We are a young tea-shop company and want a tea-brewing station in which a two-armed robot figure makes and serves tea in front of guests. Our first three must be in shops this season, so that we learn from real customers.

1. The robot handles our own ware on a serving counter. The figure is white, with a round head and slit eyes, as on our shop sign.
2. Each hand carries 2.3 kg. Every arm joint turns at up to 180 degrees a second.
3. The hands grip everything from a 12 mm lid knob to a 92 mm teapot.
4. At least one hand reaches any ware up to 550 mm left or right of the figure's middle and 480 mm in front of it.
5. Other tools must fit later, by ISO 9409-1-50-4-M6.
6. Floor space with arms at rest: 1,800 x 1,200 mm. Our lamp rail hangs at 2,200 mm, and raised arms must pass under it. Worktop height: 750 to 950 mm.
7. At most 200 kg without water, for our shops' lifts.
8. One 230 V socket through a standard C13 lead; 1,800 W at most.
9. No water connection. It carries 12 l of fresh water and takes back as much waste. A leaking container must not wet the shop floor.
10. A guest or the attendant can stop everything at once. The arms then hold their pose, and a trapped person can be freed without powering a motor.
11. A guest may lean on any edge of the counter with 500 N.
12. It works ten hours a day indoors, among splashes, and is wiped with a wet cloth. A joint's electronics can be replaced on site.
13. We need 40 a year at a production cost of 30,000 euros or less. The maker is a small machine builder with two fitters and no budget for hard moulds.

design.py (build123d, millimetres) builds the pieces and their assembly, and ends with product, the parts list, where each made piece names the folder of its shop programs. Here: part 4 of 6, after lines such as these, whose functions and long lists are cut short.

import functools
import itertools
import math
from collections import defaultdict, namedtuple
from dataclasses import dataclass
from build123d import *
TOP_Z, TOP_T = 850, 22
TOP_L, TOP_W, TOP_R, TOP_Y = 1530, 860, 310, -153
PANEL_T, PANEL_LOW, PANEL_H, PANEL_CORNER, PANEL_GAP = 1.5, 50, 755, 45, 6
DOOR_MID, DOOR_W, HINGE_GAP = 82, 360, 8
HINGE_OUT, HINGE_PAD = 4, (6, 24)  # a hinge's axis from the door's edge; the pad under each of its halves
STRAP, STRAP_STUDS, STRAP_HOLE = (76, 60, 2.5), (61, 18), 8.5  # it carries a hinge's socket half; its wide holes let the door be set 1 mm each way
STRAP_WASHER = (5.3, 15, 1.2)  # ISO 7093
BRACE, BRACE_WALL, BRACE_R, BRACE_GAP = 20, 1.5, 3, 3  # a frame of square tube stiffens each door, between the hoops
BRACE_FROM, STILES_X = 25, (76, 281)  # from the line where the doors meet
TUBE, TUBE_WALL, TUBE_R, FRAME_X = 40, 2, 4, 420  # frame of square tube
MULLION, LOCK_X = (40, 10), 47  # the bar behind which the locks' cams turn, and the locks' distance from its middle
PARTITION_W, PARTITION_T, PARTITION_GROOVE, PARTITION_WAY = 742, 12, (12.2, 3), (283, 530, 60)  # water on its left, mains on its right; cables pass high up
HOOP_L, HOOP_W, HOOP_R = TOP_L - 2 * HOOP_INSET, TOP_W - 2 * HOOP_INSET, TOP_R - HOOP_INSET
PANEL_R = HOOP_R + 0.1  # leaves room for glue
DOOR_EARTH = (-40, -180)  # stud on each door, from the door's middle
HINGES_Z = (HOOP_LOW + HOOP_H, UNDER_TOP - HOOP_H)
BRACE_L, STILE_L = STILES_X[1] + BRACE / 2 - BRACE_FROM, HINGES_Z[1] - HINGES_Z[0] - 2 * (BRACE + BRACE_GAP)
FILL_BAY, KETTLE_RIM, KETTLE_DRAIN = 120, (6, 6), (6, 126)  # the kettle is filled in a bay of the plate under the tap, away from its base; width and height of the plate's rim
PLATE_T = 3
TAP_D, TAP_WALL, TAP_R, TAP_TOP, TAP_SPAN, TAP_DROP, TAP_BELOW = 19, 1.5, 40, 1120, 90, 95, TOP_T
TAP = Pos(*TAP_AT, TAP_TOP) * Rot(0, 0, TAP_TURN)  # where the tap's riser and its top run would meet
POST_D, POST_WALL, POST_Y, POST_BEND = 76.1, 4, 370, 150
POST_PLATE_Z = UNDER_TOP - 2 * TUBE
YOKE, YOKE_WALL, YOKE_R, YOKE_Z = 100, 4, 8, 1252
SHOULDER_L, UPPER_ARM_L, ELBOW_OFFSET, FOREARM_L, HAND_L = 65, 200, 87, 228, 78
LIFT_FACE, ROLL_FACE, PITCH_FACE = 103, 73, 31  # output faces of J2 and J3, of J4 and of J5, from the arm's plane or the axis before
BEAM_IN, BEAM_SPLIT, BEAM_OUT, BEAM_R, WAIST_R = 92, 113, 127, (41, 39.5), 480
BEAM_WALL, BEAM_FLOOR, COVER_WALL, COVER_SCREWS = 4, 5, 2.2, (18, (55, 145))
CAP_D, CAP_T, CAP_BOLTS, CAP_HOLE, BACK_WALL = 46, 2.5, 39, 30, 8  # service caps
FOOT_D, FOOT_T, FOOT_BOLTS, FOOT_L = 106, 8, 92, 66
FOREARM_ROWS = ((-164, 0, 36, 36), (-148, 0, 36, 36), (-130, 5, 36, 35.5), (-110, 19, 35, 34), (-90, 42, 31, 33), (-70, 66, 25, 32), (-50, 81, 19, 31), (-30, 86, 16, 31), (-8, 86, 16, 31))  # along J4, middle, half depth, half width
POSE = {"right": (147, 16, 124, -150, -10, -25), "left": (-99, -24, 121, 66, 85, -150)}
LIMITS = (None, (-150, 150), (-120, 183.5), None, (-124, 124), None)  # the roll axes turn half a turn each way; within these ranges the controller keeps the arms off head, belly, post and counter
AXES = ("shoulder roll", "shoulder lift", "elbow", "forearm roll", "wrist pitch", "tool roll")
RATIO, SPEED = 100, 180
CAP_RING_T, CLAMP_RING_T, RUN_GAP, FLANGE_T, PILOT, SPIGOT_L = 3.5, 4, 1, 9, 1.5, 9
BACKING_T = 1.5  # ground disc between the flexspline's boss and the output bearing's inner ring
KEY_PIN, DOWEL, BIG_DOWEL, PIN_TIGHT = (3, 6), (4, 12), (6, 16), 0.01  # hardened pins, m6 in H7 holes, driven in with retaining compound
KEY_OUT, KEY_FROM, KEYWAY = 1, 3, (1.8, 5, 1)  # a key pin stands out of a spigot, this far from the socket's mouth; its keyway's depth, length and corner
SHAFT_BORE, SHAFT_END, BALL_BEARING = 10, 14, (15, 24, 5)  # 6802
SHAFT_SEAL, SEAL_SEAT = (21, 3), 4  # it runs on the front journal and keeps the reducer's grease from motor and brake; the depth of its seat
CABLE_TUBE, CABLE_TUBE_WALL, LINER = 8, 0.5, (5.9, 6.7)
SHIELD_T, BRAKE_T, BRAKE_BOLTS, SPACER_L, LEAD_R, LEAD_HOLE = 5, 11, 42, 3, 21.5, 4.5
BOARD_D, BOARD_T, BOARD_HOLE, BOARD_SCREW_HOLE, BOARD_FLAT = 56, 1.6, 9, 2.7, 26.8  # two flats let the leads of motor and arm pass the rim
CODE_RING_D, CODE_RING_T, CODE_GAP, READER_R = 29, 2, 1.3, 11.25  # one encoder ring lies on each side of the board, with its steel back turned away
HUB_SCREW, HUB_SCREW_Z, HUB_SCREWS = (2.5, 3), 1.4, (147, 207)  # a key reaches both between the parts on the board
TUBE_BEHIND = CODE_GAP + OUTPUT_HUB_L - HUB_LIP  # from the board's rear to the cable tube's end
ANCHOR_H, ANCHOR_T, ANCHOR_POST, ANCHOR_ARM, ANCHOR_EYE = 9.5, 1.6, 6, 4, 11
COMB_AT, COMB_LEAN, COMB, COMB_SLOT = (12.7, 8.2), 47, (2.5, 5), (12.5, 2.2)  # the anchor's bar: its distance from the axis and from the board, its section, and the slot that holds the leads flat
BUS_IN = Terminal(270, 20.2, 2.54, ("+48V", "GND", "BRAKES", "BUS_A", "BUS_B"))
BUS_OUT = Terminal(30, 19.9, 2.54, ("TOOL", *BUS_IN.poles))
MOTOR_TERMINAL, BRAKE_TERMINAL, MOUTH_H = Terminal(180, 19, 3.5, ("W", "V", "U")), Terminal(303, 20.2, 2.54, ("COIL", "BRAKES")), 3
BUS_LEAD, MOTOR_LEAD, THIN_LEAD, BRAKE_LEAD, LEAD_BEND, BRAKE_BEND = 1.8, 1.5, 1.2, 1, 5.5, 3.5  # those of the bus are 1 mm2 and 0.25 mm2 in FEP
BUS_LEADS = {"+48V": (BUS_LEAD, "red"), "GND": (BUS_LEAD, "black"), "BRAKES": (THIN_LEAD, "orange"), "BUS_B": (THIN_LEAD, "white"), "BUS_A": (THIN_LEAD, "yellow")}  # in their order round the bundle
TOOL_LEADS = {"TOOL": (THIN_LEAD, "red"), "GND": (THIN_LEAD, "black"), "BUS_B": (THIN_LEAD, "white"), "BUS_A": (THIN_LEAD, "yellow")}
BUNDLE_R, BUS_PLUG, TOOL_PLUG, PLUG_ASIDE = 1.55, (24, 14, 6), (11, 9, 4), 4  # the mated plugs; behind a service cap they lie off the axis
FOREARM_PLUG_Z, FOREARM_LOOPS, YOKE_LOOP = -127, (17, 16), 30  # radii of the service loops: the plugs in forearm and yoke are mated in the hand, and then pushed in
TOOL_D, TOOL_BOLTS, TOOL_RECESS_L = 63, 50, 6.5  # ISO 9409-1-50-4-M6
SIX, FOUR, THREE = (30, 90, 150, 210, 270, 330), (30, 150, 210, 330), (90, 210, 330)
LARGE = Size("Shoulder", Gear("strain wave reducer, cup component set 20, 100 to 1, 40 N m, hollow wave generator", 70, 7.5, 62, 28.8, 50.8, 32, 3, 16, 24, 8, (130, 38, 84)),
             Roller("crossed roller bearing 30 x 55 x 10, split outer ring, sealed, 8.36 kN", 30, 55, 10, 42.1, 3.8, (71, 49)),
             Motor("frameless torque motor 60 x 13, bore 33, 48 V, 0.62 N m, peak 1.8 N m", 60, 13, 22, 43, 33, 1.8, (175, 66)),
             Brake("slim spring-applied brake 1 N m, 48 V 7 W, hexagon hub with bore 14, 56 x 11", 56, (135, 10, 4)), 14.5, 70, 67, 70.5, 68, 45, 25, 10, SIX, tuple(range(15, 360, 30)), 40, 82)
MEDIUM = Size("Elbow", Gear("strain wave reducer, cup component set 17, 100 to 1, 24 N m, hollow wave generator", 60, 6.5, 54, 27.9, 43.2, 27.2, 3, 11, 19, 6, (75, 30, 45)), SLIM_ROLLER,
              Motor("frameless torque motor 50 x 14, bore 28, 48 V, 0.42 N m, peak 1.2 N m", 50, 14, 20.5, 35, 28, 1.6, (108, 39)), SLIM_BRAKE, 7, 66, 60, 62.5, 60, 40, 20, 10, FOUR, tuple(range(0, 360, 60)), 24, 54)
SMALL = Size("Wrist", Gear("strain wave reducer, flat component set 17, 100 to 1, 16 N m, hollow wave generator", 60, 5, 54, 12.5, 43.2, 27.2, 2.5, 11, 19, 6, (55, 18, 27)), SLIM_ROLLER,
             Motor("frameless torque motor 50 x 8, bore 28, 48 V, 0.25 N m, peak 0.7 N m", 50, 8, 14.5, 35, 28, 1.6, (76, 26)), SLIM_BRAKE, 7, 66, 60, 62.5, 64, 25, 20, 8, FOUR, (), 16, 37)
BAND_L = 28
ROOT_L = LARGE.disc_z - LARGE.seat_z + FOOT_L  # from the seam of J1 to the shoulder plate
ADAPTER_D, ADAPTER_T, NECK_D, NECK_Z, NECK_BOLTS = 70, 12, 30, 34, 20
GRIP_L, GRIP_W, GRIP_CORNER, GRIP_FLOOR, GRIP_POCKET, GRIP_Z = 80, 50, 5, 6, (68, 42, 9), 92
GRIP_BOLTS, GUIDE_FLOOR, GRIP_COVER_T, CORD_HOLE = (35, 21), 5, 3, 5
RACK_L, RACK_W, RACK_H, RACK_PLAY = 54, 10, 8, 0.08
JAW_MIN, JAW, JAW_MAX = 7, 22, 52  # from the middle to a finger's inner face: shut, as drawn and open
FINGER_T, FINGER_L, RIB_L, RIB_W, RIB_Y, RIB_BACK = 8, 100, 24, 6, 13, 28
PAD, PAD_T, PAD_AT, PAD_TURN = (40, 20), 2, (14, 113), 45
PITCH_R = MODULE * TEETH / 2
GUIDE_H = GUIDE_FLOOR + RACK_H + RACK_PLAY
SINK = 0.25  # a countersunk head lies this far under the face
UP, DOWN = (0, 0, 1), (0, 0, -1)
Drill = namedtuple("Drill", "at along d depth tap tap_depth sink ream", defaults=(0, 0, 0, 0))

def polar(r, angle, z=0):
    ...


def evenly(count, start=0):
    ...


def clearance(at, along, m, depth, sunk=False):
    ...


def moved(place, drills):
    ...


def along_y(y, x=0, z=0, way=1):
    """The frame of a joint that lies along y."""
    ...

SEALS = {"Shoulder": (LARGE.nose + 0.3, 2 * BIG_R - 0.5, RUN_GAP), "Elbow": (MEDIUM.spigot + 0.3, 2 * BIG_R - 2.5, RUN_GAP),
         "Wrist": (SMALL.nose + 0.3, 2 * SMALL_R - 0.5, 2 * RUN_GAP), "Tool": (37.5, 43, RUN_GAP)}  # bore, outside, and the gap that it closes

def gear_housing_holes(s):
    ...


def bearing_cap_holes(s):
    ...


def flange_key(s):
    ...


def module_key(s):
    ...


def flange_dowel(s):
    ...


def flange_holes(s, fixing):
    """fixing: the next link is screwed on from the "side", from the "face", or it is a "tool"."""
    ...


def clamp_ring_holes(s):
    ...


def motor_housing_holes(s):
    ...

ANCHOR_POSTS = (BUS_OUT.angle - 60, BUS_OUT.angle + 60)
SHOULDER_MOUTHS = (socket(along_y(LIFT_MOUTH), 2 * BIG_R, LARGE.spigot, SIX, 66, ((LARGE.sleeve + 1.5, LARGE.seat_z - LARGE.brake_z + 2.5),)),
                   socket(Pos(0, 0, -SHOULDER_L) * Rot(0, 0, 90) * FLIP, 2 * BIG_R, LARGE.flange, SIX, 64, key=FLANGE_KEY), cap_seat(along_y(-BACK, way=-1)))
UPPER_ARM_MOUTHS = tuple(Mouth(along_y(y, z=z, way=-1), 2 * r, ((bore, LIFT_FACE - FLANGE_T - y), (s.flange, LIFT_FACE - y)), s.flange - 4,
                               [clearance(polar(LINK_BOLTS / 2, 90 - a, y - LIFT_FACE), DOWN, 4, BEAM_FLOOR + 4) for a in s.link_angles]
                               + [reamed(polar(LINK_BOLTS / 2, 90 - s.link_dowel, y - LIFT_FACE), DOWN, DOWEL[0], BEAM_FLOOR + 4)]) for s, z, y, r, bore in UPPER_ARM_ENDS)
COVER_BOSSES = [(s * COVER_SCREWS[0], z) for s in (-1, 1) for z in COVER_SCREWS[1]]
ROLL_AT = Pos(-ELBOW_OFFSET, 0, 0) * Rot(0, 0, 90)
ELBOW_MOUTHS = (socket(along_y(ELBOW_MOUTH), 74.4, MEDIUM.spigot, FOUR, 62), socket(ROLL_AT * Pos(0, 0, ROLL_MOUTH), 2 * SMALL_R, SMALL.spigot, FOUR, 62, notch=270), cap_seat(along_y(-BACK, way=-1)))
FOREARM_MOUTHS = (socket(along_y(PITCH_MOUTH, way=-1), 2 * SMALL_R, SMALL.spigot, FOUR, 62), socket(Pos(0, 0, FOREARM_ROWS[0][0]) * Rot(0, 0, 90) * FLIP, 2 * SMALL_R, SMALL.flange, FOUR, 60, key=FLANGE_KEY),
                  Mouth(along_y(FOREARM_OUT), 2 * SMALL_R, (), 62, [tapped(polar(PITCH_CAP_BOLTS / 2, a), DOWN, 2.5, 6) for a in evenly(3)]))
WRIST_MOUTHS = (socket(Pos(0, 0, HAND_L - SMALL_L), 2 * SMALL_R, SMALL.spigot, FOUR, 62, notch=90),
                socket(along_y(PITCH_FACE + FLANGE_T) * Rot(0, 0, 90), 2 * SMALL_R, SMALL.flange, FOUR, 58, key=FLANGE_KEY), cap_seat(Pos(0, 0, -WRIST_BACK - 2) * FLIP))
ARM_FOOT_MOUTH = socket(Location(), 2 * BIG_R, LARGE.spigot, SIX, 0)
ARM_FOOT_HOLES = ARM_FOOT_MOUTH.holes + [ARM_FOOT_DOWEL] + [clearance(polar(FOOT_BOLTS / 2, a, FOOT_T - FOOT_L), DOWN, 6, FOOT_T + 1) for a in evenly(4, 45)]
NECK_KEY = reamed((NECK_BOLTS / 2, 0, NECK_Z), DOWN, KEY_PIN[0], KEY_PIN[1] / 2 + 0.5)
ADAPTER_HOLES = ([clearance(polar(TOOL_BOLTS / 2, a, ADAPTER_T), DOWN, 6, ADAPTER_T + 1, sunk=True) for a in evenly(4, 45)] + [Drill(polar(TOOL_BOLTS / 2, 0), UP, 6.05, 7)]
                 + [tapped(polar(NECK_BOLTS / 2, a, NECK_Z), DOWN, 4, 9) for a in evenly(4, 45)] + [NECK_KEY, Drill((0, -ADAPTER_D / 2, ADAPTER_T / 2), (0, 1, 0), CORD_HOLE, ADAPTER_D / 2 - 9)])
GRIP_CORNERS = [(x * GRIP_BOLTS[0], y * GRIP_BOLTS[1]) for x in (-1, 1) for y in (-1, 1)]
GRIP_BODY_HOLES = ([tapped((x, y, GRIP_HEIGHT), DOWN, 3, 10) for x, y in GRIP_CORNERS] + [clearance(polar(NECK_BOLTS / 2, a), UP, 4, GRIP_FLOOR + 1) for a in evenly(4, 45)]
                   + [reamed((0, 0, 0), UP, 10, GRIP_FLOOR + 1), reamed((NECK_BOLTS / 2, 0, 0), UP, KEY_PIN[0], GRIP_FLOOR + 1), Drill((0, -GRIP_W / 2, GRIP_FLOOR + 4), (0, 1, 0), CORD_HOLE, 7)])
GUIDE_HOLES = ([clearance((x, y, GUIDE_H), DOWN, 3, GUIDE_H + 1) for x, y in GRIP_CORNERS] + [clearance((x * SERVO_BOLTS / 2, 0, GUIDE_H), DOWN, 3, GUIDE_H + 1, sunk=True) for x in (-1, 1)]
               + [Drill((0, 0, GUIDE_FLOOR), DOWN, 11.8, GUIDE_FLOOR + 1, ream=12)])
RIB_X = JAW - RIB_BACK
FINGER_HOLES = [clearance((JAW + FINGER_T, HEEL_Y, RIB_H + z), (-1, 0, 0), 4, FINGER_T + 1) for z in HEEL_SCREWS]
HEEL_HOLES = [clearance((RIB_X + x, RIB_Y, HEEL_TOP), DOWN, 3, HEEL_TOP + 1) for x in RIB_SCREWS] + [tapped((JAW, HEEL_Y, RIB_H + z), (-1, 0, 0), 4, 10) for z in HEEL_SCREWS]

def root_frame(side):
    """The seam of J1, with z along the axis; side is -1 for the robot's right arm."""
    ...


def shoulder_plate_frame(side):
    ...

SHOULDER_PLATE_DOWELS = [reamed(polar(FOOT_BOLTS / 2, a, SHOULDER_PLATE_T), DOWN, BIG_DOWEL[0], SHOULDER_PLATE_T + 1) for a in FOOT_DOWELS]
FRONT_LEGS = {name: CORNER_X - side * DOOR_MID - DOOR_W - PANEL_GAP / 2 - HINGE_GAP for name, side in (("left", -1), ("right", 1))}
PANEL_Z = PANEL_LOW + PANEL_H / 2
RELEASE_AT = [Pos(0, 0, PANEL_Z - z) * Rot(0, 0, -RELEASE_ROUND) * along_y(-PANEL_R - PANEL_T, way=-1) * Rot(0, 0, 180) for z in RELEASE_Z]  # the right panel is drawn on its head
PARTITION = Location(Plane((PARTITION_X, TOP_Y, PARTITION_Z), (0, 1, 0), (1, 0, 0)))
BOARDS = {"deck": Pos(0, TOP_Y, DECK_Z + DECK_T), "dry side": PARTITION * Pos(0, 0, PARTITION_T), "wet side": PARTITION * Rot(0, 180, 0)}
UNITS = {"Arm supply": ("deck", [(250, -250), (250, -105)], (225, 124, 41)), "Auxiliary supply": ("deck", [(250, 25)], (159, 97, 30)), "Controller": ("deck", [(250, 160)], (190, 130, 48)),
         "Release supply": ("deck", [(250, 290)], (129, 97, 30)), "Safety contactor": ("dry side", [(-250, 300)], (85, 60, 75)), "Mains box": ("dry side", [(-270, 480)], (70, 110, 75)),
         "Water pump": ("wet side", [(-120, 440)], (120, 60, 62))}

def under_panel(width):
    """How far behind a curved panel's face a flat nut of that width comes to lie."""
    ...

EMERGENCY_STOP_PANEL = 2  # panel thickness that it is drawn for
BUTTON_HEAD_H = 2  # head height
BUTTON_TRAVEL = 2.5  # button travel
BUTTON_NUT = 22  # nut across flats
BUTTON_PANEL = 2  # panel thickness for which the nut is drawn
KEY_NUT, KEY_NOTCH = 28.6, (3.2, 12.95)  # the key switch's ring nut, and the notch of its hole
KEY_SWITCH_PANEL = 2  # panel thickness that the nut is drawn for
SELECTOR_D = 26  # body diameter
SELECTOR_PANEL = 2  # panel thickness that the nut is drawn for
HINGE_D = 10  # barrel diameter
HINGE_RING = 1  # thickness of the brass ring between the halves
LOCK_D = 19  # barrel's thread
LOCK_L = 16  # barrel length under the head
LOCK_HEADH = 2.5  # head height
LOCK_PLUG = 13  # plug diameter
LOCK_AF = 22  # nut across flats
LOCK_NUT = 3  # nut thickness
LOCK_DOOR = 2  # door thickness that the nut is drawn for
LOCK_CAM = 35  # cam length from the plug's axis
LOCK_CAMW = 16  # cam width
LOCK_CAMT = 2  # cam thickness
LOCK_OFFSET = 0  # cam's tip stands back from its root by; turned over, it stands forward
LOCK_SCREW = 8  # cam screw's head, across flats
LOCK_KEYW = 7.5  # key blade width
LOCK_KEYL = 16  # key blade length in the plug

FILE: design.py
def make_lock_plug():
    root = -LOCK_L - 0.2  # the cam's near side
    with BuildPart() as plug:
        with Locations((0, 0, LOCK_HEADH)):
            Cylinder(LOCK_PLUG / 2, LOCK_HEADH + LOCK_L + 0.2, align=(Align.CENTER, Align.CENTER, Align.MAX))
            Box(2.3, LOCK_KEYW + 0.3, 2 * LOCK_KEYL + 1, mode=Mode.SUBTRACT)  # keyway
        with BuildSketch(Plane.XY.offset(root - LOCK_CAMT)):
            Circle(LOCK_CAMW / 2)
            Rectangle(LOCK_CAMW / 2 + 4, LOCK_CAMW, align=(Align.MIN, Align.CENTER))
        extrude(amount=LOCK_CAMT)
        with Locations((LOCK_CAMW / 2 + 2, 0, root)):  # the step of an offset cam
            Box(LOCK_CAMT, LOCK_CAMW, LOCK_OFFSET + LOCK_CAMT, align=(Align.MIN, Align.CENTER, Align.MAX))
        with Locations((LOCK_CAMW / 2 + 2, 0, root - LOCK_OFFSET)):
            Box(LOCK_CAM - LOCK_CAMW / 2 - 2, LOCK_CAMW, LOCK_CAMT, align=(Align.MIN, Align.CENTER, Align.MAX))
        fillet(plug.edges().filter_by(Axis.Z).group_by(Axis.X)[-1], 3)
        with BuildSketch(Plane.XY.offset(root - 5.5)):
            RegularPolygon(LOCK_SCREW / 2, 6, major_radius=False)
        extrude(amount=5.5 - LOCK_CAMT)  # the cam's screw
    return plug.part


def make_lock_nut():
    with BuildPart() as nut:
        with BuildSketch(Plane.XY.offset(-LOCK_DOOR - LOCK_NUT)):
            RegularPolygon(LOCK_AF / 2, 6, major_radius=False)
            Circle(LOCK_D / 2 + 0.05, mode=Mode.SUBTRACT)
        extrude(amount=LOCK_NUT)
    return nut.part


# ======== Where every copy stands, what holds it, and the order in which it goes in ========

PLACES, BODIES, LUGS = defaultdict(list), defaultdict(list), {}
JOINS, JOINTS, COUPLES, DRIVES, STOPS, TOOLS, CABLES, ORDER, REAMED_TOGETHER = ([] for _ in range(9))


def point(place, *at):
    return [round(v, 3) for v in (place * Pos(*at)).position]


def way(place, *direction):
    return [round(v, 6) for v in (Rot(place.orientation) * Pos(*direction)).position.normalized()]


def put(piece, place, body="frame"):
    PLACES[piece].append(place)
    name = f"{piece}-{len(PLACES[piece])}"
    BODIES[body].append(name)
    return name


def fit(steps, names, side, travel):
    steps.append({"put": [names] if isinstance(names, str) else list(names), "from": list(side), "travel": travel})
    return names


def fit_group(steps, name, inner, side, travel):
    steps.append({"group": name, "steps": inner})
    fit(steps, "@" + name, side, travel)


def screw_in(steps, piece, place, drills, body="frame", travel=60):
    """A screw in each of those holes; those that come from one side go in together."""
    sides = defaultdict(list)
    for h in moved(place, drills):
        out = -Vector(h.along)
        sides[tuple(round(v, 6) for v in out)].append(put(piece, Location(Plane(Vector(h.at) - out * (SINK if h.sink else 0), z_dir=out)), body))
    for side, names in sides.items():
        fit(steps, names, side, travel)


def join(how, a, *others):
    JOINS.extend([a, b, how] for b in others)


def pin_in(steps, piece, place, drills, proud, holder, body="frame", travel=20):
    """A pin is pressed into each of those holes until it stands out by so much."""
    for h in moved(place, drills):
        end = Location(Plane(h.at, z_dir=-Vector(h.along)).offset(proud))
        join("press", holder, fit(steps, put(piece, end, body), way(end, *UP), travel))


def cable(d, finish, *stations):
    """stations: body, its frame, a point and a direction in that frame."""
    CABLES.append({"d": d, "finish": finish, "through": [[body, point(place, *at), way(place, *to)] for body, place, at, to in stations]})


Joint = namedtuple("Joint", "size still turning fixed moving group band")


def joint_module(s, label, still, turning, fixed, moving, housing, flange, fixing):
    """Builds one joint aside. still and turning: its frame on the link that holds it, and on the link that it turns. Every screw of an arm is set with threadlocker."""
    steps, rotor, front, back = [], label + " rotor", way(still, *UP), way(still, *DOWN)
    common, piece = "Shoulder" if s is LARGE else "Slim", lambda name: f"{s.name} {name}"
    rear, board = still * Pos(0, 0, s.brake_z), still * Pos(0, 0, s.board_z - BOARD_T)
    ball_bearing = lambda z: [put("Rotor bearing inner ring", still * Pos(0, 0, z), rotor), put("Rotor bearing outer ring", still * Pos(0, 0, z), fixed)]
    case = put(piece("motor housing"), still, fixed)
    steps.append({"put": [case]})
    pin_in(steps, "Key pin", still, [module_key(s)], KEY_OUT, case, fixed)
    stator = fit(steps, put(piece("stator"), still, fixed), back, 45)
    fit(steps, put("Wave washer", still * Pos(0, 0, s.spring_z), fixed), back, 45)
    inner = [{"put": [shaft := put(piece("rotor shaft"), still, rotor)]}]
    lip_seal = fit(inner, put("Lip seal", still * Pos(0, 0, s.shaft_from), rotor), front, 10)
    bush = fit(inner, put("Tube bush", still * Pos(0, 0, s.shaft_to), rotor), back, 15)
    magnets = fit(inner, put(piece("rotor"), still, rotor), front, 50)
    front_race = fit(inner, ball_bearing(s.spring_z - BALL_BEARING[2]), front, 25)[0]
    fit_group(steps, rotor, inner, back, 60)
    shield = fit(steps, put(f"{common} end shield", rear, fixed), back, 25)
    join("press", shield, fit(steps, put("Lead sleeve", rear * Pos(-LEAD_R, 0), fixed), back, 12))
    screw_in(steps, "Sunk screw M2.5x8", still, motor_housing_holes(s)[-3:], fixed, 15)
    rear_race = fit(steps, ball_bearing(s.brake_z), back, 25)[0]
    hub = fit(steps, put(f"{common} brake hub", rear, rotor), back, 20)
    join("press", case, fit(steps, put("Shaft seal", still * Pos(0, 0, s.gear_z - SEAL_SEAT + SHAFT_SEAL[1]), fixed), front, 15))
    generator = fit(steps, put(piece("wave generator"), still, rotor), front, 15)
    fit(steps, [put(f"{common} brake body", rear, fixed), put(f"{common} brake disc", rear, rotor)], back, 20)
    inner = [{"put": [nut := put("Encoder nut", still * Pos(0, 0, s.shaft_to), rotor)]}]
    join("glue", nut, fit(inner, put("Motor encoder ring", still * Pos(0, 0, s.shaft_to), rotor), back, 10))
    fit_group(steps, label + " encoder nut", inner, back, 10)

    inner = [{"put": [clamp := put(piece("clamp ring"), turning, moving)]}]
    tube = fit(inner, put(piece("cable tube"), turning, moving), back, 12)
    pin_in(inner, "Dowel 4x12", turning, clamp_ring_holes(s)[-2:], DOWEL[1] - CLAMP_RING_T + 1, clamp, moving)
    flexspline = fit(inner, put(piece("flexspline"), turning, moving), front, 45)
    fit(inner, put(f"{common} backing disc", turning * Pos(0, 0, -BACKING_T), moving), front, 10)
    fit_group(steps, label + " flexspline", inner, front, 110)
    spline = fit(steps, put(piece("circular spline"), still, fixed), front, 45)
    band = fit(steps, put(housing, still, fixed), front, 45)
    screw_in(steps, f"Sunk screw M3x{s.through}", still, gear_housing_holes(s)[:6], fixed)
    fit(steps, [put(f"{common} output bearing outer ring", still, fixed), put(f"{common} output bearing inner ring", turning, moving)], front, 20)
    cap = fit(steps, put(f"{common} bearing cap", still, fixed), front, 15)
    screw_in(steps, "Sunk screw M3x10", still, bearing_cap_holes(s), fixed)
    if s is SMALL:
        kind = flange.split()[0]
        join("glue", cap if kind == "Tool" else band, fit(steps, put(f"{kind} seal ring", still * Pos(0, 0, s.disc_z - SEALS[kind][2]), fixed), front, 15))
    output = fit(steps, put(flange, turning, moving), front, 25)
    screw_in(steps, f"Socket screw M3x{s.boss_screw}", turning, flange_holes(s, "")[:-2], moving)
    REAMED_TOGETHER.extend(itertools.combinations((flange, f"{common} backing disc", piece("clamp ring")), 2))  # the three stay a marked set, which takes any flexspline of its size
    join("glue", output, fit(steps, put("Liner bush", turning * Pos(0, 0, s.head_z), moving), front, 20))
    if fixing == "side":
        pin_in(steps, "Key pin", turning, [flange_key(s)], KEY_OUT, output, moving)
    if fixing == "face":
        pin_in(steps, "Dowel 4x12", turning, [flange_dowel(s)], DOWEL[1] / 2, output, moving)

    fit(steps, [put("Board spacer", rear * Pos(polar(BRAKE_BOLTS / 2, a, -BRAKE_T)), fixed) for a in THREE], back, 10)
    fit(steps, put("Driver board", board, fixed), back, 15)
    screw_in(steps, "Socket screw M2.5x20", board, [Drill(polar(BRAKE_BOLTS / 2, BUS_OUT.angle + 180), UP, 0, 0)], fixed, 30)
    tube_end = still * Pos(0, 0, s.tube_to)
    inner = [{"put": [carrier := put("Encoder hub", tube_end, moving)]}]
    join("glue", carrier, fit(inner, put("Output encoder ring", board * Pos(0, 0, -CODE_GAP - CODE_RING_T), moving), front, 10))
    fit_group(steps, label + " encoder hub", inner, back, 15)
    screw_in(steps, "Set screw M2.5x3", tube_end, [Drill(polar(CABLE_TUBE / 2 + HUB_SCREW[1], a, HUB_SCREW_Z), polar(-1, a), 0, 0) for a in HUB_SCREWS], moving, 35)
    fit(steps, put(piece("cable liner"), turning, moving), back, 120)
    inner = [{"put": [anchor := put("Lead anchor", board, fixed)]}]
    join("glue", anchor, *fit(inner, [put("Anchor sleeve", board * Pos(polar(BRAKE_BOLTS / 2, a)), fixed) for a in ANCHOR_POSTS], front, 12))
    fit_group(steps, label + " lead anchor", inner, back, 15)
    screw_in(steps, "Socket screw M2.5x30", board, [Drill(polar(BRAKE_BOLTS / 2, a, -ANCHOR_H), UP, 0, 0) for a in ANCHOR_POSTS], fixed, 35)
    join("glue", case, stator, spline)  # under the circular spline the compound seals the grease in and helps to carry the torque
    join("glue", shaft, magnets)
    join("press", shaft, generator, hub, front_race, rear_race, lip_seal, bush)
    join("glue", tube, clamp)
    joint = Joint(s, still, turning, fixed, moving, steps, band)
    motor_leads(joint)
    return joint, [stator, magnets], [generator, flexspline]


INWARD, OUTWARD = (-1, 0, 0), (1, 0, 0)


def pole_y(t, pole):
    return (t.poles.index(pole) - (len(t.poles) - 1) / 2) * t.pitch


def behind(j, t, *stations):
    """Stations of a lead by a terminal of a joint's board: radius, place along the row of poles, depth behind the board, and direction."""
    place = j.still * Pos(0, 0, j.size.board_z - BOARD_T) * Rot(0, 0, t.angle)
    return [(j.fixed, place, (r, y, -depth), to) for r, y, depth, to in stations]


def rearward(j, t, pole):
    """Out of the terminal, and away from the board outside the encoder ring."""
    y = pole_y(t, pole)
    return behind(j, t, (t.mouth, y, MOUTH_H, INWARD), (t.mouth - LEAD_BEND, 0.85 * y, MOUTH_H + LEAD_BEND, DOWN))


def outward(j, t, pole):
    """And back over the terminal, in a loop that lets the lead's end be drawn out."""
    return rearward(j, t, pole) + behind(j, t, (t.mouth, pole_y(t, pole), MOUTH_H + 2 * LEAD_BEND, OUTWARD))


def past_rim(j, t, pole, r=BOARD_FLAT + 1.9, gather=1):
    """And on past the board's rim, to its front."""
    y = gather * pole_y(t, pole)
    return outward(j, t, pole) + behind(j, t, (r, (y + pole_y(t, pole)) / 2, MOUTH_H + LEAD_BEND - 1.5, UP), (r, y, -BOARD_T, UP))


def into_neck(j, t, pole):
    """And flat between motor housing and casting, into the forearm's neck."""
    return past_rim(j, t, pole) + behind(j, t, (j.size.sleeve / 2 + 1, 0.8 * pole_y(t, pole), 2 - BOARD_T - SPACER_L - BRAKE_T, (1, 0, 1)))


def motor_leads(j):
    s, shield = j.size, -BOARD_T - SPACER_L - BRAKE_T
    for pole, a in zip(MOTOR_TERMINAL.poles, evenly(3, -120)):  # through the brake's slot and the end shield's sleeve
        x, y, _ = polar(0.9, a)
        cable(MOTOR_LEAD, "red silicone", *past_rim(j, MOTOR_TERMINAL, pole, gather=0.45), *behind(j, MOTOR_TERMINAL, (LEAD_R + x, y, shield + 2, UP), (LEAD_R + x, y, shield - SHIELD_T - 1, UP)))
    for pole in BRAKE_TERMINAL.poles:  # into the side of the coil
        y, r = pole_y(BRAKE_TERMINAL, pole), s.brake.d / 2
        cable(BRAKE_LEAD, "blue silicone", *past_rim(j, BRAKE_TERMINAL, pole, BOARD_D / 2 + BRAKE_LEAD), *behind(j, BRAKE_TERMINAL, (r + BRAKE_BEND, y, shield + 4.5 + BRAKE_BEND, UP), (r, y, shield + 4.5, INWARD)))


def bundle(j, t, leads, start, stations, body, plug, end):
    """Leads leave a terminal each by its start, and run side by side by those stations into one end of a pair of plugs."""
    half = (TOOL_PLUG if leads is TOOL_LEADS else BUS_PLUG)[0] / 2
    for (pole, (d, colour)), turn in zip(leads.items(), evenly(len(leads))):
        run, across = start(j, t, pole), Vector(way(j.still, *polar(1, t.angle - 110)))
        for on, place, at, to in (*stations, (body, plug, (end * half, 0, 0), (-end, 0, 0))):
            along = Vector(way(place, *to))
            across = along.cross(across).cross(along).normalized()
            run.append((on, Location(Plane(point(place, *at), across, along)), polar(BUNDLE_R, turn), UP))
        cable(d, f"{colour} plastic", *run)


def through_comb(j, t, pole):
    y, slope = pole_y(t, pole), math.tan(math.radians(COMB_LEAN))
    return behind(j, t, (t.mouth, y, MOUTH_H, INWARD), (COMB_AT[0], 0.8 * y, COMB_AT[1], (-1, -y / 25, -slope)), (LEAD_BEND + 1, 0.55 * y, ANCHOR_H + 3, (-1, -y / 25, 0)))


def through_liner(j):
    """From the anchor's eye to the flange; the leads twist along this length. Their bare ends are threaded from the flange, and come back the same way."""
    return [*behind(j, BUS_OUT, (0, 0, TUBE_BEHIND, UP)), (j.moving, j.turning, (0, 0, j.size.head_z + 1), UP)]


def service_loop(body, place, radius, rise, hand=1, turn=360):
    """A coil about the z of a place, from its x."""
    return [(body, place, polar(radius, hand * a, rise * a / turn), polar(math.radians(turn) * radius, hand * (a + 90), rise)) for a in range(0, turn + 1, 45)]


def tap(top):
    join("glue", name := put("Tap", TAP * Pos(0, 0, TOP_Z - TAP_BELOW - TAP_TOP)), top, "Kettle plate-1")
    ORDER.append({"put": [name], "path": [[0, 0, TAP_BELOW + PLATE_T + KETTLE_RIM[1] + 1], [400, 400, 0]]})


def fixed_way(*stations):
    return [("frame", Location(), at, to) for at, to in stations]


def unit_port(piece, face, x=0, y=0, copy=0, sense=1):
    """Where a cable leaves a unit of the cabinet: by an end (face -1 or 1) or by its lid (0). With sense -1 it enters there."""
    on, places, (length, _, height) = UNITS[piece]
    at, out = ((face * length / 2, y, 20 + x), (face, 0, 0)) if face else ((x, y, height), UP)
    return ("frame", BOARDS[on] * Pos(places[copy]), at, tuple(sense * v for v in out))


def partition_way(y, z):
    """From the dry side to the wet one; y and z are a cable's place in the hole."""
    return ("frame", PARTITION, (PARTITION_WAY[0] + y, PARTITION_WAY[1] + z, PARTITION_T / 2), DOWN)


def trunk(x, lift):
    """From the controller, through the partition, between the outriggers and up the post into the yoke; x and lift are a cable's place in the bundle."""
    low, back = POST_PLATE_Z - TUBE / 2 - lift, (0, 1, 0)
    return [unit_port("Controller", 0, 3 * x - 50, 2 * lift + 40), partition_way(lift + 12, x + 8),
            *fixed_way(((x, 150 + lift, low - 50), UP), ((x, 200, low), back), ((x, POST_Y - 25, low), back), ((x, POST_Y + lift, POST_PLATE_Z + 5), UP), ((x, POST_Y + lift, YOKE_Z - POST_BEND), UP),
                       ((x, POST_Y - POST_BEND, YOKE_Z + lift), (0, -1, 0)), ((x, YOKE / 2 - 6, YOKE_Z + lift), (0, -1, 0)))]


def arm(name, side, shoulder_plate):
    q, root = POSE[name], root_frame(side)
    shoulder = root * Rot(0, 0, q[0]) * Pos(0, 0, SHOULDER_L)
    upper = shoulder * Rot(0, q[1], 0)
    elbow = upper * Pos(0, 0, UPPER_ARM_L) * Rot(0, q[2], 0)
    forearm = elbow * Pos(-ELBOW_OFFSET, 0, FOREARM_L) * Rot(0, 0, q[3])
    wrist = forearm * Rot(0, q[4], 0)
    hand = wrist * Rot(0, 0, q[5]) * Pos(0, 0, HAND_L)
    b = ["frame"] + [f"{name} {link}" for link in ("shoulder", "upper arm", "elbow link", "forearm", "wrist", "hand")]
    on_large, on_medium, on_small = (Pos(0, 0, -s.face_z) for s in (LARGE, MEDIUM, SMALL))
    lift, pitch = along_y(LIFT_FACE), along_y(PITCH_FACE, way=-1)
    modules = ((LARGE, root * Pos(0, 0, FLANGE_T) * on_large, shoulder * Pos(0, 0, FLANGE_T - SHOULDER_L) * Rot(0, 0, 90) * on_large, b[0], b[1], "Shoulder gear housing", "Shoulder flange", "side"),
               (LARGE, shoulder * lift * on_large, upper * lift * on_large, b[1], b[2], "Shoulder gear housing", "Shoulder flange", "face"),
               (MEDIUM, elbow * lift * on_medium, upper * Pos(0, 0, UPPER_ARM_L) * lift * on_medium, b[3], b[2], "Elbow gear housing", "Elbow flange", "face"),
               (SMALL, elbow * ROLL_AT * Pos(0, 0, ROLL_FACE) * on_small, forearm * Rot(0, 0, 90) * Pos(0, 0, ROLL_FACE - FOREARM_L) * on_small, b[3], b[4], "Forearm gear housing", "Wrist flange", "side"),
               (SMALL, forearm * pitch * on_small, wrist * pitch * on_small, b[4], b[5], "Wrist gear housing", "Wrist flange", "side"),
               (SMALL, wrist * Pos(0, 0, HAND_L) * on_small, hand * on_small, b[5], b[6], "Wrist gear housing", "Tool flange", "tool"))
    axes = ((root, UP), (shoulder, (0, 1, 0)), (elbow, (0, 1, 0)), (forearm, UP), (forearm, (0, 1, 0)), (wrist, UP))
    j = []
    for k, (module, (frame, axis)) in enumerate(zip(modules, axes)):
        label, s = f"{name} {AXES[k]}", module[0]
        joint, motor, gear = joint_module(s, label, *module[1:])
        line = {"type": "hinge", "at": point(frame, 0, 0, 0), "axis": way(frame, *axis)}
        JOINTS.append({"name": label, "on": b[k], "moves": b[k + 1], **line, "range": [v - q[k] for v in LIMITS[k]] if LIMITS[k] else [-180, 180]})
        JOINTS.append({"name": label + " rotor", "on": joint.fixed, "moves": label + " rotor", **line})
        COUPLES.append({"follows": label + " rotor", "drive": label, "ratio": RATIO if s is MEDIUM else -RATIO, "between": gear, "unit": True})
        DRIVES.append({"joint": label, "by": motor, "rated": s.rated, "peak": s.peak, "speed": SPEED, "brake": True})
        j.append(joint)

    def seat(steps, k, link, mouth):
        """Slides a joint into its link's socket and screws it there."""
        fit_group(steps, f"{name} {AXES[k]}", j[k].group, way(j[k].still, *UP), 80)
        screw_in(steps, f"Sunk screw M3x{j[k].size.side_screw}", link * mouth.at, mouth.holes, j[k].fixed, 15)

    def seal(steps, piece, k, z, under):
        join("glue", under, fit(steps, put(piece, j[k].still * Pos(0, 0, z), j[k].fixed), way(j[k].still, *UP), 60))

    def cap(steps, link, mouth, k):
        """Mates the plugs behind a joint's board, and shuts the cap over them."""
        body, depth = j[k].fixed, (j[k].still.inverse() * link * mouth.at).position.Z
        plugs[k] = j[k].still * Pos(0, 0, depth + BACK_WALL + BUS_PLUG[2] - 1) * Rot(0, 0, BUS_IN.angle) * Pos(-PLUG_ASIDE, 0)
        steps.append({"put": [put("Bus plug", plugs[k], body)], "path": [[PLUG_ASIDE * v for v in way(plugs[k], *OUTWARD)], [25 * v for v in way(link * mouth.at, *UP)]]})
        fit(steps, put("Service cap", link * mouth.at, body), way(link * mouth.at, *UP), 10)
        screw_in(steps, "Cap screw M2.5x8", link * mouth.at, [clearance(polar(CAP_BOLTS / 2, a), DOWN, 2.5, 0, sunk=True) for a in THREE], body, 15)

    foot, out = root * Pos(0, 0, FOOT_L - ROOT_L), way(root, *UP)
    plugs = {"yoke": shoulder_plate_frame(side) * Pos(0, 0, -16) * Rot(0, -90, 0), "upper arm": upper * along_y(BEAM_SPLIT + BUS_PLUG[2] / 2 + 1, z=UPPER_ARM_L / 2),
             "forearm": forearm * Pos(0, FOREARM_ROWS[2][1], FOREARM_PLUG_Z) * Rot(0, -90, 0)}
    first, inner = [], [{"put": [put("Arm foot", foot)]}]
    pin_in(first, "Dowel 6x16", shoulder_plate_frame(side), SHOULDER_PLATE_DOWELS, FOOT_T - 1, shoulder_plate)
    fit(first, put("Bus plug", plugs["yoke"]), out, 60)
    seat(inner, 0, foot, ARM_FOOT_MOUTH)
    fit_group(first, f"{name} foot", inner, out, 30)
    screw_in(first, "Socket screw M6x16", foot, ARM_FOOT_HOLES[-4:], travel=90)

    steps, inner = [], [{"put": [put("Shoulder link", shoulder, b[1])]}]
    seat(inner, 1, shoulder, SHOULDER_MOUTHS[0])
    seal(inner, "Shoulder seal ring", 1, LARGE.seat_z + BAND_L, j[1].band)
    fit_group(steps, b[1], inner, out, 30)
    screw_in(steps, "Sunk screw M3x10", shoulder * SHOULDER_MOUTHS[1].at, SHOULDER_MOUTHS[1].holes, b[1], 15)
    cap(steps, shoulder, SHOULDER_MOUTHS[2], 1)
    fit(steps, put("Upper arm", upper, b[2]), way(upper, 0, 1, 0), 60)
    floor = lambda m: [Drill((*h.at[:2], h.at[2] - BEAM_FLOOR), UP, 0, 0) for h in m.holes if not h.ream]
    screw_in(steps, "Socket screw M4x12", upper * UPPER_ARM_MOUTHS[0].at, floor(UPPER_ARM_MOUTHS[0]), b[2], 25)
    inner = [{"put": [link := put("Elbow link", elbow, b[3])]}]
    seat(inner, 2, elbow, ELBOW_MOUTHS[0])
    seat(inner, 3, elbow, ELBOW_MOUTHS[1])
    cap(inner, elbow, ELBOW_MOUTHS[2], 2)
    seal(inner, "Elbow seal ring", 2, MEDIUM.seat_z, link)
    fit_group(steps, b[3], inner, way(upper, 0, -1, 0), 60)
    screw_in(steps, "Socket screw M4x12", upper * UPPER_ARM_MOUTHS[1].at, floor(UPPER_ARM_MOUTHS[1]), b[2], 25)
    fit(steps, put("Bus plug", plugs["upper arm"], b[2]), way(upper, 0, 1, 0), 20)
    fit(steps, put("Upper arm cover", upper, b[2]), way(upper, 0, 1, 0), 20)
    screw_in(steps, "Cover screw M3x20", upper, [clearance((x, BEAM_OUT, z), (0, -1, 0), 3, 0, sunk=True) for x, z in COVER_BOSSES], b[2], 25)

    outer = [{"put": [put("Forearm", forearm, b[4])]}]
    seat(outer, 4, forearm, FOREARM_MOUTHS[0])
    fit(outer, put("Bus plug", plugs["forearm"], b[4]), way(forearm, *DOWN), 60)
    fit(outer, put("Pitch cap", forearm * FOREARM_MOUTHS[2].at, b[4]), way(forearm, 0, 1, 0), 15)
    screw_in(outer, "Socket screw M2.5x6", forearm * FOREARM_MOUTHS[2].at, [Drill((*h.at[:2], 2), DOWN, 0, 0) for h in FOREARM_MOUTHS[2].holes], b[4], 20)
    inner = [{"put": [put("Wrist link", wrist, b[5])]}]
    seat(inner, 5, wrist, WRIST_MOUTHS[0])
    fit_group(outer, b[5], inner, way(wrist, 0, -1, 0), 30)
    screw_in(outer, "Sunk screw M3x10", wrist * WRIST_MOUTHS[1].at, WRIST_MOUTHS[1].holes, b[5], 15)
    cap(outer, wrist, WRIST_MOUTHS[2], 5)
    gripper(outer, name, hand, b[6])
    steps += [{"group": b[4], "steps": outer}, {"put": ["@" + b[4]], "path": [[25 * v for v in way(forearm, *UP)], [side * 400, -side * 500, 300 + side * 200]]}]
    screw_in(steps, "Sunk screw M3x10", forearm * FOREARM_MOUTHS[1].at, FOREARM_MOUTHS[1].holes, b[4], 15)

    slack = service_loop("frame", Location(Plane((side * 10, -4, YOKE_Z - 8), UP, (side, 0, 0))), YOKE_LOOP, 8, side, 270)
    cable(6, "black rubber", *trunk(side * 7, 0), *slack, ("frame", plugs["yoke"], (-BUS_PLUG[0] / 2, 0, 0), (1, 0, 0)))
    bridge = [(b[3], elbow, at, to) for at, to in (((-50, -2, -19), (1, -0.3, 0)), ((-15, -14, -20), (1, -0.3, 0)), ((12, -22, -19), (1, -0.25, 0.15)), ((25, -26, -8), (0, -0.15, 1)))]
    neck = [(b[4], forearm, (x, y, z), (x / 25, -slope, -1)) for x, y, z, slope in ((0, 79, -52, 0.8), (8, 52, -82, 1.3))]
    neck += [*service_loop(b[4], forearm * Pos(0, 24, -98), FOREARM_LOOPS[1], -6, -1), (b[4], forearm, (8, 8.5, -106.5), (-1, -0.5, -0.15))]
    root_loop = [(b[4], forearm, (5, -7, -151.5), (0.8, -0.6, 0.1)), *service_loop(b[4], forearm * Pos(0, 1, -151.5), FOREARM_LOOPS[0], 5), (b[4], forearm, (8, 9, -146.5), (-1, -0.2, 0))]
    for k, start, stations, plug in ((0, rearward, [], "yoke"), (1, rearward, [], 1), (2, rearward, [], 2), (3, outward, bridge, 2), (4, into_neck, neck, "forearm"), (5, rearward, [], 5)):
        bundle(j[k], BUS_IN, BUS_LEADS, start, stations, j[k].fixed, plugs[plug], -1 if stations is bridge else 1)
    for k, stations, plug, end in ((0, [(b[1], shoulder, (15, -19, -28), (0.6, -0.5, 1)), (b[1], shoulder, (24, -26, -9), (0, -0.15, 1))], 1, -1), (1, [(b[2], upper, (0, 118, 16), UP)], "upper arm", -1),
                                   (2, [(b[2], upper, (0, 118, UPPER_ARM_L - 16), DOWN)], "upper arm", 1), (3, root_loop, "forearm", -1), (4, [(b[5], wrist, (0, 27.5, -12.5), (0, -0.15, -1))], 5, -1)):
        bundle(j[k], BUS_OUT, BUS_LEADS, through_comb, through_liner(j[k]) + stations, j[k].moving, plugs[plug], end)
    bundle(j[5], BUS_OUT, TOOL_LEADS, through_comb, through_liner(j[5]) + [(b[6], hand, (0, 6.3, 0.8), UP)], b[6], hand * TOOL_PLUG_AT, -1)
    cable(3, "black rubber", (b[6], hand * TOOL_PLUG_AT, (TOOL_PLUG[0] / 2, 0, 0), (1, 0, 0)), (b[6], hand, (0, -ADAPTER_D / 2 - 2, ADAPTER_T / 2), (0, -1, 0)), (b[6], hand, (0, -62, -8), (0, -1, -0.2)),
          (b[6], hand, (0, -78, 10), UP), (b[6], hand, (0, -GRIP_W / 2 - 8, NECK_Z + GRIP_FLOOR + 4), (0, 1, 0)), (b[6], hand, (0, -12, NECK_Z + GRIP_FLOOR + 4), (0, 1, 0)))
    return first, steps


TOOL_PLUG_AT = Pos(0, -4, ADAPTER_T / 2) * Rot(0, 0, -90)

def gripper(steps, name, hand, body):
    out, back, inner = way(hand, *UP), way(hand, *DOWN), []
    guide, racks = hand * Pos(0, 0, GRIP_Z), hand * Pos(0, 0, GRIP_Z + GUIDE_FLOOR)
    dowel = fit(steps, put("Tool dowel", hand * Pos(TOOL_BOLTS / 2, 0, -6), body), out, 15)
    join("press", dowel, f"Tool flange-{len(PLACES['Tool flange'])}")
    fit(steps, put("Tool plug", hand * TOOL_PLUG_AT, body), out, 15)
    adapter = fit(steps, put("Gripper adapter", hand, body), out, 15)
    screw_in(steps, "Sunk screw M6x20", hand, ADAPTER_HOLES[:4], body, 40)
    pin_in(steps, "Key pin", hand, [NECK_KEY], KEY_PIN[1] / 2, adapter, body)
    shell = fit(steps, put("Gripper body", hand * Pos(0, 0, NECK_Z), body), out, 10)
    screw_in(steps, "Socket screw M4x12", hand, [Drill(polar(NECK_BOLTS / 2, a, NECK_Z + GRIP_FLOOR), DOWN, 0, 0) for a in evenly(4, 45)], body, 75)
    for piece, hole in ((adapter, moved(hand, ADAPTER_HOLES)[-1]), (shell, moved(hand * Pos(0, 0, NECK_Z), GRIP_BODY_HOLES)[-1])):
        join("press", piece, fit(steps, put("Cord sleeve", Location(Plane(hole.at, z_dir=-Vector(hole.along))), body), way(hand, 0, -1, 0), 10))
    inner.append({"put": [put("Rack guide", guide, body)]})
    servo = fit(inner, [put("Gripper servo case", guide, body), put("Gripper servo shaft", guide, f"{name} pinion")], back, 20)
    screw_in(inner, "Sunk screw M3x20", guide, GUIDE_HOLES[4:6], body, 25)
    pinion = fit(inner, put("Pinion", racks * Pos(0, 0, 0.5), f"{name} pinion"), out, 15)
    join("glue", pinion, servo[1])
    jaws = [(f"{name} {jaw} jaw", Rot(0, 0, turn), hand_of) for jaw, turn, hand_of in (("first", 0, 1), ("second", 180, -1))]
    teeth = [fit(inner, put("Rack", racks * turn * Pos(0, 0, RACK_PLAY / 2), jaw), out, 15) for jaw, turn, _ in jaws]
    fit_group(steps, f"{name} gripper", inner, out, 55)
    cover = fit(steps, put("Gripper cover", guide * Pos(0, 0, GUIDE_H), body), out, 10)
    screw_in(steps, "Socket screw M3x25", guide, [Drill((x, y, GUIDE_H + GRIP_COVER_T), DOWN, 0, 0) for x, y in GRIP_CORNERS], body, 30)
    travel = math.degrees(1 / PITCH_R)
    JOINTS.append({"name": f"{name} grip", "type": "hinge", "on": body, "moves": f"{name} pinion", "at": point(guide, 0, 0, 0), "axis": back, "range": [(JAW_MIN - JAW) * travel, (JAW_MAX - JAW) * travel]})
    DRIVES.append({"joint": f"{name} grip", "by": servo, "rated": 1, "peak": 2.5, "speed": 360, "brake": True})
    for (jaw, turn, hand_of), rack in zip(jaws, teeth):
        place = racks * turn * Pos(0, 0, RACK_H + RACK_PLAY / 2)
        inner = [{"put": [heel := put("Finger heel", place, jaw)]}]
        finger = fit(inner, put("First finger" if hand_of > 0 else "Second finger", place, jaw), way(place, 1, 0, 0), 10)
        screw_in(inner, "Socket screw M4x16", place, FINGER_HOLES, jaw, 25)
        pad = fit(inner, put("Finger pad", place * Location(Plane.YZ.offset(JAW - PAD_T)) * Pos(hand_of * PAD_AT[0], PAD_AT[1]) * Rot(0, 0, hand_of * PAD_TURN), jaw), way(place, -1, 0, 0), 5)
        join("glue", finger, pad)
        fit_group(steps, jaw, inner, out, 40)
        screw_in(steps, "Socket screw M3x30", place, HEEL_HOLES[:2], jaw, 140)
        JOINTS.append({"name": jaw, "type": "slide", "on": body, "moves": jaw, "at": point(place, RIB_X, RIB_Y, 0), "axis": way(place, 1, 0, 0), "range": [JAW_MIN - JAW, JAW_MAX - JAW]})
        COUPLES.append({"follows": jaw, "drive": f"{name} grip", "ratio": 1 / travel, "between": [rack, pinion]})
        STOPS.extend({"joint": jaw, "at": end - JAW, "between": [heel, cover]} for end in (JAW_MIN, JAW_MAX))
    TOOLS.append({"on": shell, "at": point(racks, 0, PAD_AT[0], RACK_H + PAD_AT[1]), "payload_kg": 2.3})


def earth_point(steps, place, under, body="frame"):
    join("weld", under, fit(steps, put("Earth stud", place, body), way(place, *UP), 20))
    for piece, z in (("Earth lug", 1), ("Earth lock washer", 1.8), ("Earth nut", 3)):
        fit(steps, put(piece, place * Pos(0, 0, z), body), way(place, *UP), 20)
    LUGS[under] = (body, place, (12, 0, 3), (-1, 0, 0))


def stop_button(steps, place, panel):
    fit(steps, [put(f"Stop button {part}", place) for part in ("body", "head")], way(place, *UP), 30)
    fit(steps, put("Stop button nut", place * Pos(0, 0, EMERGENCY_STOP_PANEL - panel)), way(place, *DOWN), 30)
    fit(steps, put("Stop button contacts", place), way(place, *DOWN), 30)


def push_button(steps, name, place, panel):
    fit(steps, [put("Push button body", place), put("Push button cap", place, name)], way(place, *UP), 45)
    fit(steps, put("Push button nut", place * Pos(0, 0, BUTTON_PANEL - panel)), way(place, *DOWN), 45)
    JOINTS.append({"name": name, "type": "slide", "on": "frame", "moves": name, "at": point(place, 0, 0, BUTTON_HEAD_H), "axis": way(place, *DOWN), "range": [0, BUTTON_TRAVEL]})


def release_controls(steps, panel):
    """The key chooses an arm, the selector one of its joints, and that joint's brake is open while the button is held."""
    key, selector, button = (panel * at for at in RELEASE_AT)
    out, inward = way(key, *UP), way(key, *DOWN)
    fit(steps, [put("Key switch head", key), put("Key switch lock", key, "release key")], out, 30)
    fit(steps, put("Key switch nut", key * Pos(0, 0, KEY_SWITCH_PANEL - under_panel(KEY_NUT))), inward, 30)
    fit(steps, put("Key switch contacts", key), inward, 30)
    seat = selector * Pos(0, 0, -under_panel(SELECTOR_D - 1.6)) * Rot(0, 0, -90)
    shaft = fit(steps, [put("Joint selector body", seat), put("Joint selector shaft", seat, "joint selector"), put("Joint selector terminals", seat)], inward, 30)[1]
    fit(steps, put("Joint selector nut", selector * Pos(0, 0, -SELECTOR_PANEL)), out, 30)
    join("press", shaft, fit(steps, put("Selector knob", seat, "joint selector"), out, 30))
    push_button(steps, "brake release", button, under_panel(BUTTON_NUT / math.cos(math.radians(30))))
    for name, place, turn in (("release key", key, [-45, 45]), ("joint selector", selector, [0, 150])):
        JOINTS.append({"name": name, "type": "hinge", "on": "frame", "moves": name, "at": point(place, 0, 0, 0), "axis": inward, "range": turn})


def hinge_places(side):
    axis = Pos(DOOR_MID + side * (PANEL_GAP / 2 + DOOR_W + HINGE_OUT), TOP_Y - HOOP_W / 2 - PANEL_T)
    return [axis * Pos(0, 0, z) * Rot(90, 0, turn) for z, turn in zip(HINGES_Z, (0, 180))]


def door(name, side, hoops, panel):
    """Frame, straps and door are welded and coated apart, and then screwed together. The upper hinge stands on its head, so the door comes off only once it is open
    and its upper strap is unscrewed. It opens until it lies on the panel beside it."""
    face, body, bolt, front, back = TOP_Y - HOOP_W / 2, f"{name} door", f"{name} lock", (0, -1, 0), (0, 1, 0)
    hinges, studs = hinge_places(side), []
    middle = Pos(DOOR_MID + side * (DOOR_W + PANEL_GAP) / 2, face, PANEL_Z)
    lock = Location(Plane((DOOR_MID + side * LOCK_X, face - PANEL_T, PANEL_Z), (-side, 0, 0), front))
    for hinge in hinges:
        fit(ORDER, put("Hinge ring", hinge), way(hinge, 0, 1, 0), 25)
        place = Location(Plane(point(hinge, 0, HINGE_RING + STRAP[1] / 2, -PANEL_T), (-side, 0, 0), back))
        steps = [{"put": [strap := put("Hinge strap", place, body)]}]
        pad = fit(steps, put("Hinge pad", hinge * Pos(0, HINGE_RING + HINGE_PAD[1] / 2, -PANEL_T), body), front, 15)
        join("weld", pad, strap, fit(steps, put("Hinge socket half", hinge, body), front, 15))
        fit_group(ORDER, strap, steps, way(hinge, 0, 1, 0), 25)
        studs += [place * Pos(STRAP_STUDS[0], s * STRAP_STUDS[1]) for s in (-1, 1)]
    steps, inside = [{"put": [leaf := put("Door", middle * Pos(0, -PANEL_T / 2) * Rot(90, 90 + 90 * side, 0) * Pos(0, 0, -PANEL_T / 2), body)]}], Pos(DOOR_MID, face + BRACE / 2, sum(HINGES_Z) / 2)
    rails = fit(steps, [put("Door rail", inside * Pos(side * (BRACE_FROM + BRACE_L / 2), 0, s * (STILE_L + BRACE) / 2), body) for s in (-1, 1)], back, 30)
    stiles = fit(steps, [put("Door stile", inside * Pos(side * x, 0) * Rot(0, -90, 0), body) for x in STILES_X], back, 30)
    for rail in rails:
        join("weld", rail, *stiles)
    join("weld", leaf, *rails, *stiles, *fit(steps, [put("Door stud", stud, body) for stud in studs], back, 20))
    earth_point(steps, middle * Pos(-side * DOOR_EARTH[0], 0, DOOR_EARTH[1]) * Rot(-90, 0, 90), leaf, body)
    fit(steps, put("Lock barrel", lock, body), front, 30)
    fit(steps, put("Lock nut", lock * Pos(0, 0, LOCK_DOOR - PANEL_T), body), way(lock, *DOWN), 30)
    ORDER.extend([{"group": body, "steps": steps}, {"put": ["@" + body], "path": [[0, -PANEL_T, 0], [side * (HINGE_OUT - HINGE_D / 2 - 0.3), 0, 0], [0, -40, 0]]}])
    for piece, z in (("Door washer", STRAP[2]), ("Door nut", STRAP[2] + STRAP_WASHER[2])):
        fit(ORDER, [put(piece, stud * Pos(0, 0, z), body) for stud in studs], back, 20)
    ORDER.append({"put": [put("Lock plug", lock, bolt)], "path": [[0, 30, 0], [side * 180, 52, 0], [0, 0, 500]]})
    reach, depth = FRONT_LEGS[name] + HINGE_GAP - HINGE_OUT, HOOP_R + PANEL_T + HINGE_D / 2
    wide = round(180 + math.degrees(math.acos((PANEL_R + PANEL_T - HINGE_D / 2) / math.hypot(reach, depth)) - math.atan2(reach, depth)), 2)
    JOINTS.append({"name": bolt, "type": "hinge", "on": body, "moves": bolt, "at": point(lock, 0, 0, 0), "axis": way(lock, *UP), "range": [0, 90]})
    JOINTS.append({"name": body, "type": "hinge", "on": "frame", "moves": body, "at": point(hinges[0], 0, 0, HINGE_D / 2), "axis": [0, 0, side], "range": [0, wide], "holds_by": "hand", "after": {bolt: 90}})
    STOPS.extend({"joint": body, "at": at, "between": [leaf, other]} for at, other in ((0, hoops[1]), (wide, panel)))
